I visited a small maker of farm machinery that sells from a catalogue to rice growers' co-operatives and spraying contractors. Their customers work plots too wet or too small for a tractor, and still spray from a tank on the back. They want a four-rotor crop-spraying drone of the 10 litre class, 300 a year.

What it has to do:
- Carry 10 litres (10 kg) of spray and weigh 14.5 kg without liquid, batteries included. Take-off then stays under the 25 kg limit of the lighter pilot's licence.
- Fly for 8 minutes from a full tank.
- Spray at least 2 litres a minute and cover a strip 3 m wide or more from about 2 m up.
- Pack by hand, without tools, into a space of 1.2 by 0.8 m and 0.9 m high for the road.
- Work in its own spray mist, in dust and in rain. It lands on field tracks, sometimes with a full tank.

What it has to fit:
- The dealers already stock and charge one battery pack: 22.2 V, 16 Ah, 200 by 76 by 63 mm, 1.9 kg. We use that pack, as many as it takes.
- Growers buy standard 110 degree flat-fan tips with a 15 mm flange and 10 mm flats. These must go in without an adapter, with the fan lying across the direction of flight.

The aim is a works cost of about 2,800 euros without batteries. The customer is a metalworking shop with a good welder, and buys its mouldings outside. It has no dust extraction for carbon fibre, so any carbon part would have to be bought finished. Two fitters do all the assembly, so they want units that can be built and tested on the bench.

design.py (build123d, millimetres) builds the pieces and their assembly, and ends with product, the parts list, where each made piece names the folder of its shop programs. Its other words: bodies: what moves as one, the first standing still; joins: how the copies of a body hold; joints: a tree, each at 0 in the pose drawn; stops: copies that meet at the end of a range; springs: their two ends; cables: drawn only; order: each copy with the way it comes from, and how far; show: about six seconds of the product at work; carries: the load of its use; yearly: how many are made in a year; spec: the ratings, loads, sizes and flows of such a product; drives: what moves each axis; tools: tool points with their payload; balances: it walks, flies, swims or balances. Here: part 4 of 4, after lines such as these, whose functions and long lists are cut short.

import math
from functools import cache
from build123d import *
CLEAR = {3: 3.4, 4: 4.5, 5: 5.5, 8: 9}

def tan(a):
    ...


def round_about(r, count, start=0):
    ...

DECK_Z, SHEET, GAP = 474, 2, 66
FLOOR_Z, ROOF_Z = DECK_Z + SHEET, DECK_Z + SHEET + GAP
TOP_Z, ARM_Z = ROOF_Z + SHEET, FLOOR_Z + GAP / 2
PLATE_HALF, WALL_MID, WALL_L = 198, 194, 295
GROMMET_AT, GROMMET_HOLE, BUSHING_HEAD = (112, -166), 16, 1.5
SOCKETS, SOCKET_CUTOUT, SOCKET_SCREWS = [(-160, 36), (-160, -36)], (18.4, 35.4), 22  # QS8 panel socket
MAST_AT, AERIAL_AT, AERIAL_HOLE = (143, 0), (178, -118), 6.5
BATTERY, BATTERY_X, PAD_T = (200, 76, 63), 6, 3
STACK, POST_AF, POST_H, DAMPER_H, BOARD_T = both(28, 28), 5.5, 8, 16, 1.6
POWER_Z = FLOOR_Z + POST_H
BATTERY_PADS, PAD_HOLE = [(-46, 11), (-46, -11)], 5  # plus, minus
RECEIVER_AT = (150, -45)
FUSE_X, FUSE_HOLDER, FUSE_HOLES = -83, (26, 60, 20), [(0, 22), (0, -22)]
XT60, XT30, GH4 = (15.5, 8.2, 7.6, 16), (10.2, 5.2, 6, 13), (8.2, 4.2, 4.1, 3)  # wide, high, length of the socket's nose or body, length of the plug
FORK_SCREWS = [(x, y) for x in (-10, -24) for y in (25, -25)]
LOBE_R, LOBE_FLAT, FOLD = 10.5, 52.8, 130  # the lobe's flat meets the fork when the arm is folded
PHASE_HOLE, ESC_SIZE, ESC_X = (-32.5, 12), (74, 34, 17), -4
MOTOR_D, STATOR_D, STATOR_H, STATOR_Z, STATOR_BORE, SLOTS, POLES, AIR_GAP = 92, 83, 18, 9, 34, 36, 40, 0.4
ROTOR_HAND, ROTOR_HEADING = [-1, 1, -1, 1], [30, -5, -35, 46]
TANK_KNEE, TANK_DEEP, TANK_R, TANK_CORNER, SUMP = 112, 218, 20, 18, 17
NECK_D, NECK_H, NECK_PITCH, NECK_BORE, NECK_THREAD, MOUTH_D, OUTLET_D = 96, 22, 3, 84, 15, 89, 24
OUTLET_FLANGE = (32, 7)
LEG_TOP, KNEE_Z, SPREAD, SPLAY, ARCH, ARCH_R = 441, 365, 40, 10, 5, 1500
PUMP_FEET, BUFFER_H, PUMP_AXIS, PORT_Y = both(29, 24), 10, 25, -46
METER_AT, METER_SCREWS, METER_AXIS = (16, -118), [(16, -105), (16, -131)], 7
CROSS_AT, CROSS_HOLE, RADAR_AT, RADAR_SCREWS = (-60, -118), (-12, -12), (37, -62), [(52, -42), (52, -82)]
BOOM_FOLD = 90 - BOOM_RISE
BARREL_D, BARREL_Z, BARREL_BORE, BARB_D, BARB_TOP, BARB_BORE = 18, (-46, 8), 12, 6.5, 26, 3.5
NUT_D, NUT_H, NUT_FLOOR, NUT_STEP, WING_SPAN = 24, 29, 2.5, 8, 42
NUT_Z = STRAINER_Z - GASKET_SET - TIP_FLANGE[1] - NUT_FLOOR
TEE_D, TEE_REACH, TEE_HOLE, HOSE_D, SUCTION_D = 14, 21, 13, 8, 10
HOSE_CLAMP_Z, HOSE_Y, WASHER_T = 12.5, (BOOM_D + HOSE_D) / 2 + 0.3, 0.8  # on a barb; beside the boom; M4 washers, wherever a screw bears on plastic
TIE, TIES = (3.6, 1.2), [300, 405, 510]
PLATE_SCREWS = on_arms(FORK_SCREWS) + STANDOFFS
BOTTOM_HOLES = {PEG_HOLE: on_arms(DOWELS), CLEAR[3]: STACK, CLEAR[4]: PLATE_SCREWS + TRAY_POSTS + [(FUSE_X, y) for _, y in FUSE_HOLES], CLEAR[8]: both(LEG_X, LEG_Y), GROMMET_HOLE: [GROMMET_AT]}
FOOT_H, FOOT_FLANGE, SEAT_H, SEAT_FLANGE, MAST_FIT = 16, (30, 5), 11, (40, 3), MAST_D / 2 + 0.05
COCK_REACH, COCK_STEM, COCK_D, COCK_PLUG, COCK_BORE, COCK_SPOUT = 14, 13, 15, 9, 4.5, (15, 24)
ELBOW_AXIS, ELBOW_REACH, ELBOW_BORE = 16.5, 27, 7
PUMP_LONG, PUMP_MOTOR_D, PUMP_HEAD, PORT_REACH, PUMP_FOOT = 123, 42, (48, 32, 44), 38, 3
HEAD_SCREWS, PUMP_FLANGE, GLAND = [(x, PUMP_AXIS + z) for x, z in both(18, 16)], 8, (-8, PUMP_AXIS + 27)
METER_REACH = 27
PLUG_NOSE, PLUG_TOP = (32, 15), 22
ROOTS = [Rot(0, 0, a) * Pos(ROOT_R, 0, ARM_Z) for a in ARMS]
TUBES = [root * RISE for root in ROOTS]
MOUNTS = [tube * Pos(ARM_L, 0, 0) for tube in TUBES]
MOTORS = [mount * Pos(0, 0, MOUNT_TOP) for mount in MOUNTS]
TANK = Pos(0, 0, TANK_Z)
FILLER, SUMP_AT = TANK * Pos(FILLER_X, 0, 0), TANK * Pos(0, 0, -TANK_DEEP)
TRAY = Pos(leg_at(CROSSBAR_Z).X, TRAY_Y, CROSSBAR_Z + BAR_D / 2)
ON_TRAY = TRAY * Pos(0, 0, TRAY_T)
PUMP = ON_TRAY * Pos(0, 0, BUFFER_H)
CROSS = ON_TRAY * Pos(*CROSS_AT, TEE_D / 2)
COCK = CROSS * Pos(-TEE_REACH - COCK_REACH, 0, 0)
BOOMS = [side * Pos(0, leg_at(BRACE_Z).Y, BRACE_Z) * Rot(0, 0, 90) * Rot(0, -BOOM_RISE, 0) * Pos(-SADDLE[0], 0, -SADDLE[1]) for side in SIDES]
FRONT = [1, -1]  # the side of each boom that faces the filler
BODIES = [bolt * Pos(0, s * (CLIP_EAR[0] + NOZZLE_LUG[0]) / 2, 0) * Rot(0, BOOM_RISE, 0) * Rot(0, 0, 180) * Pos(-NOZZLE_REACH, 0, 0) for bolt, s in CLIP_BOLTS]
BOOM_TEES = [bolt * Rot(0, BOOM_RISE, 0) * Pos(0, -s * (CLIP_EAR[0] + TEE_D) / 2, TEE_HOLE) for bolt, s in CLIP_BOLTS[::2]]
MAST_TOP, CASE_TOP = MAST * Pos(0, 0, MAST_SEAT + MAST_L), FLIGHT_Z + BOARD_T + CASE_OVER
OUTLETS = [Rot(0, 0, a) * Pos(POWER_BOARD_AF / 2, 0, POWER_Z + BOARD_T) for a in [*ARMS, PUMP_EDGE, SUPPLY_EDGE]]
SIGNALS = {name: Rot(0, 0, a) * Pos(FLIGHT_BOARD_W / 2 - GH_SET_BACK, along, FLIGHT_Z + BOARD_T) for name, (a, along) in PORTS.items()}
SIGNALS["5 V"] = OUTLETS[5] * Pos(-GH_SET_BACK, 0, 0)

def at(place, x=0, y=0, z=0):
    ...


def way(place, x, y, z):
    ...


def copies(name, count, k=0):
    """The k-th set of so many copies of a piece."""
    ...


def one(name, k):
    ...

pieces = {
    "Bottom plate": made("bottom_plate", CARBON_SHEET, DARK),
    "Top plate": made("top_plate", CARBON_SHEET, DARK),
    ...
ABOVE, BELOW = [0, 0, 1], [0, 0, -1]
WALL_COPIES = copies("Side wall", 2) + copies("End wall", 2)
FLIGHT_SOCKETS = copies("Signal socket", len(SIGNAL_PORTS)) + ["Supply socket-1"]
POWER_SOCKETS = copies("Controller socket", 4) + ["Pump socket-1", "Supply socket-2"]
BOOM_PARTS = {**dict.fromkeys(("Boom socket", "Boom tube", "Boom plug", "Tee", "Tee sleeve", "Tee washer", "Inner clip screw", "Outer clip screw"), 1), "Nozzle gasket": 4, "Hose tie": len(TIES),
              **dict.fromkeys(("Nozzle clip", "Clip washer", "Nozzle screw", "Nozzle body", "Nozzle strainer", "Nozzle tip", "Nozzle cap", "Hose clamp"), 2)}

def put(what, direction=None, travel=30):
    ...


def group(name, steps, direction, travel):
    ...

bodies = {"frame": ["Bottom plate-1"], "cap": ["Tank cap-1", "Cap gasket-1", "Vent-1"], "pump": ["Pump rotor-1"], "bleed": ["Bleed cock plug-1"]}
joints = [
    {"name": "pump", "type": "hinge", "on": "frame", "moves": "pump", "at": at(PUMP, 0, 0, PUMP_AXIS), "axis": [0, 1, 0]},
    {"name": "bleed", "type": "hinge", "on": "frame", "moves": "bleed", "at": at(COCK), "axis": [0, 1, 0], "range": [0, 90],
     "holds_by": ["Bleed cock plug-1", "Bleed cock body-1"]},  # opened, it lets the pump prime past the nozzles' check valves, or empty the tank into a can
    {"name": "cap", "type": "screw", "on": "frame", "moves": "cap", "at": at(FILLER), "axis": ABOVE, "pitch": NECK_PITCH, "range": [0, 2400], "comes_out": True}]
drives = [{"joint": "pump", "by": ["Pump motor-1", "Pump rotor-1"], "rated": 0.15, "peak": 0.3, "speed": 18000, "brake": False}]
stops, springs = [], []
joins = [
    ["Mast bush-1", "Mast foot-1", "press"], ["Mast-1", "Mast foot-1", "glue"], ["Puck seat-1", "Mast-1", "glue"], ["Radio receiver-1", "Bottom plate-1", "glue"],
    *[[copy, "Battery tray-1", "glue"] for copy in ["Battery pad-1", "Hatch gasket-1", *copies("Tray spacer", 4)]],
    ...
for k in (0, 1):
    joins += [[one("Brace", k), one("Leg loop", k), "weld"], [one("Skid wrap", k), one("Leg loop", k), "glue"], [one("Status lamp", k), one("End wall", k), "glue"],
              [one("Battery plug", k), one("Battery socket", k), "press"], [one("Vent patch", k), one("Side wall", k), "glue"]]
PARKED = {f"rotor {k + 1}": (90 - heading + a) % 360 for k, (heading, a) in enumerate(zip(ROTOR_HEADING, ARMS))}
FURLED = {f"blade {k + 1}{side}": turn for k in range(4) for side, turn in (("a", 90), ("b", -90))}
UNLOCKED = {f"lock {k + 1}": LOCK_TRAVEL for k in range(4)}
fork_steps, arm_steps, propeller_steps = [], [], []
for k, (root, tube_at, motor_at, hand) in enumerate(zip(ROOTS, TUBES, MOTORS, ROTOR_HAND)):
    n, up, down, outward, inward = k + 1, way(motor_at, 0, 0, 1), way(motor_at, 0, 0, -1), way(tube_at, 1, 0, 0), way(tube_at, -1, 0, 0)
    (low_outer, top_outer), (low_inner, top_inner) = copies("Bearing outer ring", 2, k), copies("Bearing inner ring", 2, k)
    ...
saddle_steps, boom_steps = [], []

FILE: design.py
for k, (boom_at, front) in enumerate(zip(BOOMS, FRONT)):
    n, up, down, outward = k + 1, way(boom_at, 0, 0, 1), way(boom_at, 0, 0, -1), way(boom_at, 1, 0, 0)
    ahead, astern = [-1, 0, 0], [1, 0, 0]
    bodies[f"boom {n}"] = [copy for name, count in BOOM_PARTS.items() for copy in copies(name, count, k)]
    joints.append({"name": f"boom {n}", "type": "hinge", "on": "frame", "moves": f"boom {n}", "at": at(boom_at), "axis": way(boom_at, 0, -1, 0), "range": [0, BOOM_FOLD],
                   "holds_by": [one("Boom washer", 2 * k), f"Boom socket-{n}"]})  # the lock nut sets 3 N m of friction, against 1 N m of weight
    stops += [{"joint": f"boom {n}", "at": turn, "between": [f"Boom socket-{n}", f"Boom bracket-{n}"]} for turn in (0, BOOM_FOLD)]
    joins += [[f"Boom tube-{n}", f"Boom socket-{n}", "glue"], [f"Boom plug-{n}", f"Boom tube-{n}", "press"], [f"Boom bracket-{n}", f"Brace-{n}", "clamp"],
              [f"Saddle cap-{n}", f"Brace-{n}", "clamp"], *[[copy, f"Boom tube-{n}", "clamp"] for copy in copies("Nozzle clip", 2, k)],
              *[[copy, f"Boom tube-{n}", "tie"] for copy in copies("Hose tie", len(TIES), k)],
              *[[copy, body, how] for name, how in (("Hose clamp", "clamp"), ("Nozzle cap", "snap")) for copy, body in zip(copies(name, 2, k), copies("Nozzle body", 2, k))]]
    steps = [put(f"Boom socket-{n}"), put(f"Boom tube-{n}", outward), put(one("Nozzle clip", 2 * k), outward, 580), put(one("Nozzle clip", 2 * k + 1), outward),
             put(f"Boom plug-{n}", outward), *group(f"tee {n}", [put(f"Tee-{n}"), put(f"Tee sleeve-{n}", astern)], astern, 30), put(f"Tee washer-{n}", astern),
             put([f"Inner clip screw-{n}", f"Outer clip screw-{n}"], astern, 50)]
    for j in (2 * k, 2 * k + 1):
        stack = [put(one("Nozzle cap", j)), *[put(copy, ABOVE, 35) for copy in (one("Nozzle tip", j), one("Nozzle gasket", 2 * j + 1), one("Nozzle strainer", j), one("Nozzle gasket", 2 * j))]]
        filled, twisted_on = group(f"nozzle cap {j + 1}", stack, BELOW, 40)
        twisted_on["turn"] = {"at": at(BODIES[j]), "axis": ABOVE, "angle": 90}
        steps += group(f"nozzle {j + 1}", [put(one("Nozzle body", j)), filled, twisted_on], ahead, 30)
    steps += [put(copies("Clip washer", 2, k), ahead), put(copies("Nozzle screw", 2, k), ahead), {"put": copies("Hose clamp", 2, k), "in_place": "opened"},
              {"put": copies("Hose tie", len(TIES), k), "in_place": "tied"}]
    saddle_steps += [put(f"Boom bracket-{n}", down), put(f"Saddle cap-{n}", up), put(f"Saddle peg-{n}", up), put(copies("Saddle screw", 2, k), up)]
    boom_steps += [*group(f"boom {n}", steps, down, 30),
                   put(copies("Boom washer", 2, k), down), put(f"Boom bolt-{n}", way(boom_at, 0, 1, 0), 40), put(f"Boom nut-{n}", way(boom_at, 0, -1, 0))]

gear_steps = [
    put("Leg loop-1"), put("Brace-1", way(Rot(SPLAY, 0, 0), 0, 0, -1), 25), put(copies("Crossbar", 2), [0, -1, 0]),
    *group("far loop", [put("Leg loop-2"), put("Brace-2", way(Rot(-SPLAY, 0, 0), 0, 0, -1), 25)], [0, -1, 0], 40),
    put(copies("Leg plug", 4), ABOVE), put("Pump tray-1", ABOVE), {"put": copies("Skid wrap", 2), "in_place": "wound"}, *saddle_steps,
    put("Radar-1", BELOW), put(copies("Tray screw", 2, 1), ABOVE), put("Flow meter-1", ABOVE), put(copies("Tray screw", 2), BELOW),
    put("Cross-1", ABOVE), put("Tee washer-3", ABOVE), put("Tee screw-1", ABOVE), put("Tee nut-1", BELOW), put(["Bleed cock body-1", "Bleed cock plug-1"], [-1, 0, 0]),
    put(copies("Pump buffer", 4), ABOVE), put(copies("Buffer nut", 8)[::2], BELOW),
    *group("pump", [put(["Pump motor-1", "Pump rotor-1"]), put("Pump head-1", [0, -1, 0]), put(copies("Pump screw", 4), [0, -1, 0], 40)], ABOVE, 30), put(copies("Buffer nut", 8)[1::2], ABOVE),
    *group("tank", [put("Tank-1"), put("Filler neck-1", ABOVE, 65), put("Outlet boss-1", BELOW)], ABOVE, 260),
    *group("outlet", [put("Outlet elbow-1"), put("Sump strainer-1", ABOVE)], BELOW, 65),
    put(copies("Tank pad", 4), ABOVE)]
mast_steps = [
    put("Mast-1"), put("Mast foot-1", BELOW), put("Puck seat-1", ABOVE), put(copies("Mast peg", 2), [1, 0, 0]),
    put("Satellite receiver-1", ABOVE), put(copies("Puck screw", 3), BELOW), put("Mast bush-1", BELOW)]  # the lead is let down the mast, plug first
roof_steps = [
    put("Top plate-1"), put(copies("Battery socket", 2), BELOW), put(copies("Socket screw", 4), ABOVE), put("Aerial-1", ABOVE), put("Aerial nut-1", BELOW),
    *group("mast", mast_steps, ABOVE, 30), put(copies("Foot screw", 3), BELOW)]
tray_steps = [put("Battery tray-1"), put(["Hatch gasket-1", *copies("Tray spacer", 4)], BELOW), put("Battery pad-1", ABOVE), {"put": copies("Battery strap", 2), "in_place": "threaded"}]
# Each piece on the bottom plate is screwed fast while it is held, before the next is set down.
*POST_SCREWS, FUSE_SCREW_A, FUSE_SCREW_B = copies("Bottom screw", len(BOTTOM_HOLES[CLEAR[4]]))[4 * len(FORK_SCREWS):]
POSTS = zip(copies("Standoff", len(POST_SCREWS)) + copies("Board post", 4), POST_SCREWS + copies("Post screw", 4))
order = [
    put("Bottom plate-1"), *fork_steps, *[step for post, screw in POSTS for step in (put(post, ABOVE), put(screw, BELOW))], put("Main fuse-1", ABOVE), put([FUSE_SCREW_A, FUSE_SCREW_B], BELOW),
    put("Grommet-1", ABOVE), *group("power board", [put("Power board-1"), put(POWER_SOCKETS, ABOVE)], ABOVE, 70), put(copies("Damper", 4), ABOVE, 70),
    put("Case base-1", ABOVE, 70), *group("flight board", [put("Flight board-1"), put(FLIGHT_SOCKETS, ABOVE)], ABOVE, 70),
    *[put(socket.replace("socket", "plug"), way(place, 1, 0, 0), 12) for socket, place in zip(FLIGHT_SOCKETS + POWER_SOCKETS[5:] + POWER_SOCKETS[:5], [*SIGNALS.values(), *OUTLETS])],
    put("Case lid-1", ABOVE, 70), put(copies("Board screw", 4), ABOVE), put("Radio receiver-1", ABOVE, 70),
    put(WALL_COPIES, ABOVE, 75), put("Vent patch-1", [0, -1, 0], 5), put("Vent patch-2", [0, 1, 0], 5), put("Status lamp-1", [-1, 0, 0]), put("Status lamp-2", [1, 0, 0]),
    *group("gear", gear_steps, BELOW, 40), put(copies("Leg washer", 4), ABOVE, 70), put(copies("Leg screw", 4), ABOVE, 90),
    *group("roof", roof_steps, ABOVE, 30), put(copies("Top screw", len(PLATE_SCREWS)), ABOVE), put(copies("Key plug", 4), ABOVE),
    *arm_steps, *boom_steps, *group("cap", [put("Tank cap-1"), put("Vent-1", ABOVE), put("Cap gasket-1", BELOW)], ABOVE, 30), *propeller_steps,
    *group("battery tray", tray_steps, ABOVE, 30), put(copies("Hatch screw", 4), ABOVE),  # the tray goes on when the arms are plugged in
    *[put(copy, [-1, 0, 0], 210) for copy in copies("Battery", 2)], put(copies("Battery plug", 2), ABOVE)]


def run(body, d, *corners):
    """A cable's way on one body: straight between its corners, which are rounded to a little over three diameters; a hose hangs in wider curves."""
    corners = [Vector(p) for p in corners]
    legs = [b - a for a, b in zip(corners, corners[1:])]
    ways = [leg.normalized() for leg in legs]
    turns = [0, *[tan(a.get_angle(b) / 2) for a, b in zip(ways, ways[1:])], 0]
    room = [0.98 * leg.length / max(a + b, 0.01) for leg, a, b in zip(legs, turns, turns[1:])]
    points = [(corners[0], ways[0])]
    for k, (corner, a, b) in enumerate(zip(corners[1:], ways, ways[1:])):
        reach = min(d * (3.3 if d < HOSE_D else 8), room[k], room[k + 1]) * turns[k + 1]
        points += [(corner - a * reach, a), (corner + b * reach, b)] if reach > 0.1 else [(corner, a)]
    return [[body, [round(v, 2) for v in p], [round(v, 4) for v in t]] for p, t in points + [(corners[-1], ways[-1])]]


def cable(d, finish, *runs):
    return {"d": d, "finish": finish, "through": [point for body, *corners in runs for point in run(body, d, *corners)]}


def port(name, straight=18):
    """Where a signal lead leaves its plug, and its first corner."""
    return [at(SIGNALS[name], GH4[3] + x, 0, GH4[1] / 2) for x in (0, straight)]


def pole(k, size, side, straight):
    """The same for one pole of a plug on the power board."""
    return [at(OUTLETS[k], size[3] + x, side * size[0] / 4.3, size[1] / 2) for x in (0, straight)]


# Rails
#   44.4 V: two packs in series, 70 A in hover, 190 A peak. 8 AWG leads through the two anti-spark plugs to the power board; a 200 A fuse joins the packs.
#           The flight board allows full thrust for 10 s at a time, then eases the throttle to the plugs' 110 A.
#           Pulling either plug cuts every drive; in flight the radio's disarm switch stops them. There are no brakes, encoders or fans.
#   44.4 V: four XT60 sockets, 47 A peak each, 12 AWG through fork, knuckle and tube to the speed controllers; three phase leads from each to its winding.
#   44.4 V: XT30 socket behind a 3 A fuse, 1.4 A, 18 AWG through the grommet to the pump, whose controller is built in.
#   5 V:    step-down converter on the power board, 1 A, with the pack's voltage signal in one six-core lead to the flight board: two cores for 5 V, three for ground.
#           It is set to 5.3 V, which makes up for the drop in the branches.
#   5 V:    four branches on the flight board, each behind 1.8 ohms and a resetting fuse: radar and flow meter, lamps (0.5 A each), satellite receiver, radio receiver (0.35 A each).
#           A shorted lead draws about 2.4 A until its fuse trips; the converter gives 3 A for so long, and the processor's rail stands.
#   3.3 V:  regulator on the flight board, 0.15 A, for the processor, gyroscopes and barometer.
# Signals, one four-core lead each from the flight board: pulses to the four speed controllers and the pump; 5 V and data for the
# satellite receiver, radio receiver, radar, flow meter and both lamps. A coaxial lead joins the radio receiver and its aerial.
# All four-pole sockets are laid out alike: a fused 5 V branch or nothing on pin 1, signals on 2 and 3, ground on 4.
# The three leads of an arm share a braided sleeve through its hinge, which isn't drawn
MAIN_D, POWER_D, PHASE_D, PUMP_D, SIGNAL_D, POLE = 6.5, 4.5, 3.5, 2.8, 2.5, 8.5
POLES_RED_BLACK, GREY, WHITE = [(1, "#b01e24 rubber"), (-1, "black rubber")], "dark grey rubber", "#e4e4dc plastic"
LEAD_Z, SOCKET_Z, MID_Z = TOP_Z + 52, ROOF_Z - 12, ARM_Z - 1
cables = [cable(SIGNAL_D, GREY, ["frame", *port("5 V", 11), at(SIGNALS["supply"], 44, 0, GH4[1] / 2), port("supply")[0]])]
for (side, finish), (x, y), pad in zip(POLES_RED_BLACK, SOCKETS, BATTERY_PADS):
    cables.append(cable(MAIN_D, "black rubber", ["frame", *[(x, y - side * POLE, z) for z in (SOCKET_Z, FLOOR_Z + 10)], (FUSE_X - FUSE_HOLDER[0] / 2, side * 15, FLOOR_Z + 10)]))
    cables.append(cable(MAIN_D, finish, ["frame", (x, y + side * POLE, SOCKET_Z), (x, y + side * POLE, MID_Z), (*pad, MID_Z), (*pad, POWER_Z + BOARD_T)]))
    cables += [cable(MAIN_D, colour, ["frame", (BATTERY_X - BATTERY[0] / 2, y + s * POLE, LEAD_Z), (x, y + s * POLE, LEAD_Z), (x, y + s * POLE, ROOF_Z + PLUG_TOP)])
               for s, colour in POLES_RED_BLACK]

for k, (root, tube_at, mount_at, motor_at) in enumerate(zip(ROOTS, TUBES, MOUNTS, MOTORS)):
    arm, entry = f"arm {k + 1}", ESC_X - ESC_SIZE[0] / 2
    for d, finish, start, y, z, bight in [(POWER_D, colour, pole(k, XT60, s, 12), 3.6 * s, -4, 70) for s, colour in POLES_RED_BLACK] + [(SIGNAL_D, GREY, port(f"esc {k + 1}"), 0, -0.5, 90)]:
        cables.append(cable(d, finish, ["frame", *start, at(root, -142, y + 14 - bight, z - 8), at(root, -124, y - bight, z - 8)],  # this bight pays out 55 for the fold
                            [arm, at(tube_at, 12, y, z + 2), at(mount_at, entry, y, z)]))
    for (x, y), lane in zip(round_about(2.1, 3), (0, 4, -4)):
        front = ESC_X + ESC_SIZE[0] / 2
        cables.append(cable(PHASE_D, "black rubber", [arm, *[at(mount_at, *p) for p in ((front, lane, -16), (front + 14, lane, -16), (front + 14, lane, 8), (PHASE_HOLE[0] + x, y, 8))],
                                                      at(motor_at, PHASE_HOLE[0] + x, y, STATOR_Z - 3)]))

DROPS = [(GROMMET_AT[0] + x, GROMMET_AT[1] + y) for x, y in round_about(3.6, 5)]


def down_to(k, *corners):
    """Through the k-th place in the grommet, then past the tank to the tray."""
    return [(*DROPS[k], 493 + 3 * k), (*DROPS[k], 450), (DROPS[k][0] + 42, DROPS[k][1] + 18, 312), *corners]


cables += [
    *[cable(PUMP_D, colour, ["frame", *pole(4, XT30, -s, 10), *down_to(k, at(PUMP, 4 * s, -95, GLAND[1]), at(PUMP, 4 * s, *GLAND))]) for k, (s, colour) in enumerate(POLES_RED_BLACK)],
    cable(SIGNAL_D, GREY, ["frame", *port("pump", 40), *down_to(2, at(PUMP, 0, -95, GLAND[1]), at(PUMP, 0, *GLAND))]),
    cable(SIGNAL_D, GREY, ["frame", *port("flow", 46), *down_to(3, at(ON_TRAY, *METER_AT, 45), at(ON_TRAY, *METER_AT, 22))]),
    cable(SIGNAL_D, GREY, ["frame", *port("radar", 52), *down_to(4, *[at(TRAY, RADAR_AT[0] + 12, *p) for p in ((-140, 40), (-140, -8), (RADAR_AT[1] - 26, -8))])]),
    *[cable(SIGNAL_D, GREY, ["frame", *port(name, 70), (s * 165, 0, ARM_Z), (s * (WALL_MID + SHEET / 2), 0, ARM_Z)]) for name, s in (("rear lamp", 1), ("front lamp", -1))],
    cable(SIGNAL_D, GREY, ["frame", *port("satellite", 40), (*MAST_AT, 505), at(MAST_TOP, z=SEAT_FLANGE[1])]),
    cable(SIGNAL_D, GREY, ["frame", *port("radio", 35), (RECEIVER_AT[0] - 40, RECEIVER_AT[1], FLOOR_Z + 7), (RECEIVER_AT[0] - 25, RECEIVER_AT[1], FLOOR_Z + 7)]),
    cable(1.8, GREY, ["frame", (RECEIVER_AT[0] + 25, RECEIVER_AT[1], FLOOR_Z + 7), (189, RECEIVER_AT[1], FLOOR_Z + 7), (189, -95, FLOOR_Z + 7), (*AERIAL_AT, 505), (*AERIAL_AT, TOP_Z - 9)])]

# Hoses: sump, pump, flow meter, cross with the bleed cock, then on each boom a tee with a loop to the inner nozzle and a run to the outer one.
# At a nozzle the hose is drawn to the barb's tip, though it goes on over the barb and under the clip
ELBOW, METER, PORTS_AT = SUMP_AT * Pos(0, 0, -OUTLET_FLANGE[1] - ELBOW_AXIS), ON_TRAY * Pos(*METER_AT, METER_AXIS), PUMP * Pos(0, PORT_Y, PUMP_AXIS)
BACKWARD, BRANCH, SEATED = Rot(0, 0, 180), Rot(0, -90, 0), 12


def pushed_in(place, mouth, straight):
    """A hose leaves a push-in fitting along x: its end, the fitting's mouth, its first corner."""
    return [at(place, mouth + x) for x in (-SEATED, 0, straight)]


FEEDS = [[*pushed_in(CROSS * Rot(0, 0, 90), TEE_REACH, 50), (100, 50, 140), (60, 135, 40), (36, 225, 40), (28, 245, 70)],
         [*pushed_in(CROSS * Rot(0, 0, -90), TEE_REACH, 36), (85, -125, 185), (45, -135, 110), (28, -150, 62), (26, -212, 62), (26, -232, 88)]]
cables += [
    cable(SUCTION_D, WHITE, ["frame", *pushed_in(ELBOW, ELBOW_REACH, 22), *pushed_in(PORTS_AT * BACKWARD, PORT_REACH, 22)[::-1]]),
    cable(HOSE_D, WHITE, ["frame", *pushed_in(PORTS_AT, PORT_REACH, 36), *pushed_in(METER, METER_REACH, 31)[::-1]]),
    cable(HOSE_D, WHITE, ["frame", at(METER, SEATED - METER_REACH), at(CROSS, TEE_REACH - SEATED)])]
for k, (boom_at, tee_at, feed, front) in enumerate(zip(BOOMS, BOOM_TEES, FEEDS, FRONT)):
    boom, (inner_at, outer_at) = f"boom {k + 1}", BODIES[2 * k:2 * k + 2]
    along = [(185, -12, 16), (225, 9, 20), (275, HOSE_Y, 0), (560, HOSE_Y, 0)] if front > 0 else [(200, HOSE_Y, 0), (535, HOSE_Y, 0), (585, 10, 15)]
    cables += [
        cable(HOSE_D, WHITE, ["frame", *feed], [boom, *pushed_in(tee_at * BACKWARD, TEE_REACH, 0)[1::-1]]),
        cable(HOSE_D, WHITE, [boom, *pushed_in(tee_at * BRANCH, TEE_REACH, 20), at(tee_at, 8, z=82), *[at(inner_at, z=z) for z in (89, BARB_TOP)]]),
        cable(HOSE_D, WHITE, [boom, *pushed_in(tee_at, TEE_REACH, 14), *[at(boom_at, *p) for p in along], at(outer_at, 38, 0, 51), *[at(outer_at, z=z) for z in (51, BARB_TOP)]])]

SPIN = {f"rotor {k + 1}": PARKED[f"rotor {k + 1}"] + hand * 2880 for k, hand in enumerate(ROTOR_HAND)}
FOLDED, BOOMS_UP = {f"fold {k + 1}": FOLD for k in range(4)}, {"boom 1": 55, "boom 2": 55}  # for transport the booms stop short of the folded arms

product = {
    "name": "Four-rotor crop sprayer",
    "yearly": 300,
    "pieces": pieces,
    "bodies": bodies,
    "joins": joins,
    "joints": joints,
    "stops": stops,
    "springs": springs,
    "drives": drives,
    "tools": [{"on": "Tank-1", "at": at(TANK, 0, 0, -TANK_KNEE), "payload_kg": 10}],
    "balances": True,
    "cables": cables,
    "order": order,
    "carries": [{"on": ["Tank-1"], "newtons": 100}],
    "show": [
        {"move": {**SPIN, "pump": 3600}, "seconds": 3, "steady": True},
        {"move": {**FURLED, **UNLOCKED}, "seconds": 0.5},
        {"move": FOLDED, "seconds": 0.8},
        {"move": {**BOOMS_UP, **dict.fromkeys(UNLOCKED, 0)}, "seconds": 0.5},
        {"move": {**dict.fromkeys(BOOMS_UP, 0), **UNLOCKED}, "seconds": 0.4},
        {"move": dict.fromkeys(FOLDED, 0), "seconds": 0.8},
        {"move": dict.fromkeys({**FURLED, **UNLOCKED}, 0), "seconds": 0.5}],
    "spec": {
        "grams": 14500,
        "volts": 44.4,
        "flows": [{"of": "water", "bar": 0.03, "in": at(FILLER, z=NECK_H - 4), "out": at(ELBOW, ELBOW_REACH - 3), "bore": 5},  # the tank is vented
                  {"of": "water", "bar": 3.5, "in": at(CROSS, TEE_REACH - 3), "out": at(COCK, -COCK_SPOUT[0], 0, 3 - COCK_SPOUT[1]), "open": {"bleed": 90}, "shut": {"bleed": 0}, "bore": 3},
                  *[{"of": "water", "bar": 3.5, "in": at(place, z=BARB_TOP - 2), "out": at(place, z=NUT_Z + NUT_FLOOR - 3), "bore": 2} for place in BODIES[:1]]],
        "loads": [{"in": "Tank cap-1", "bar": 0.03}, {"in": "Tank-1", "bar": 0.03}, {"in": "Nozzle body-1", "bar": 4.5},  # with all tips blocked and the bypass wide open
                  {"on": "Motor mount-1", "newtons": 120, "way": ABOVE, "at": at(MOTORS[0])}]},
}
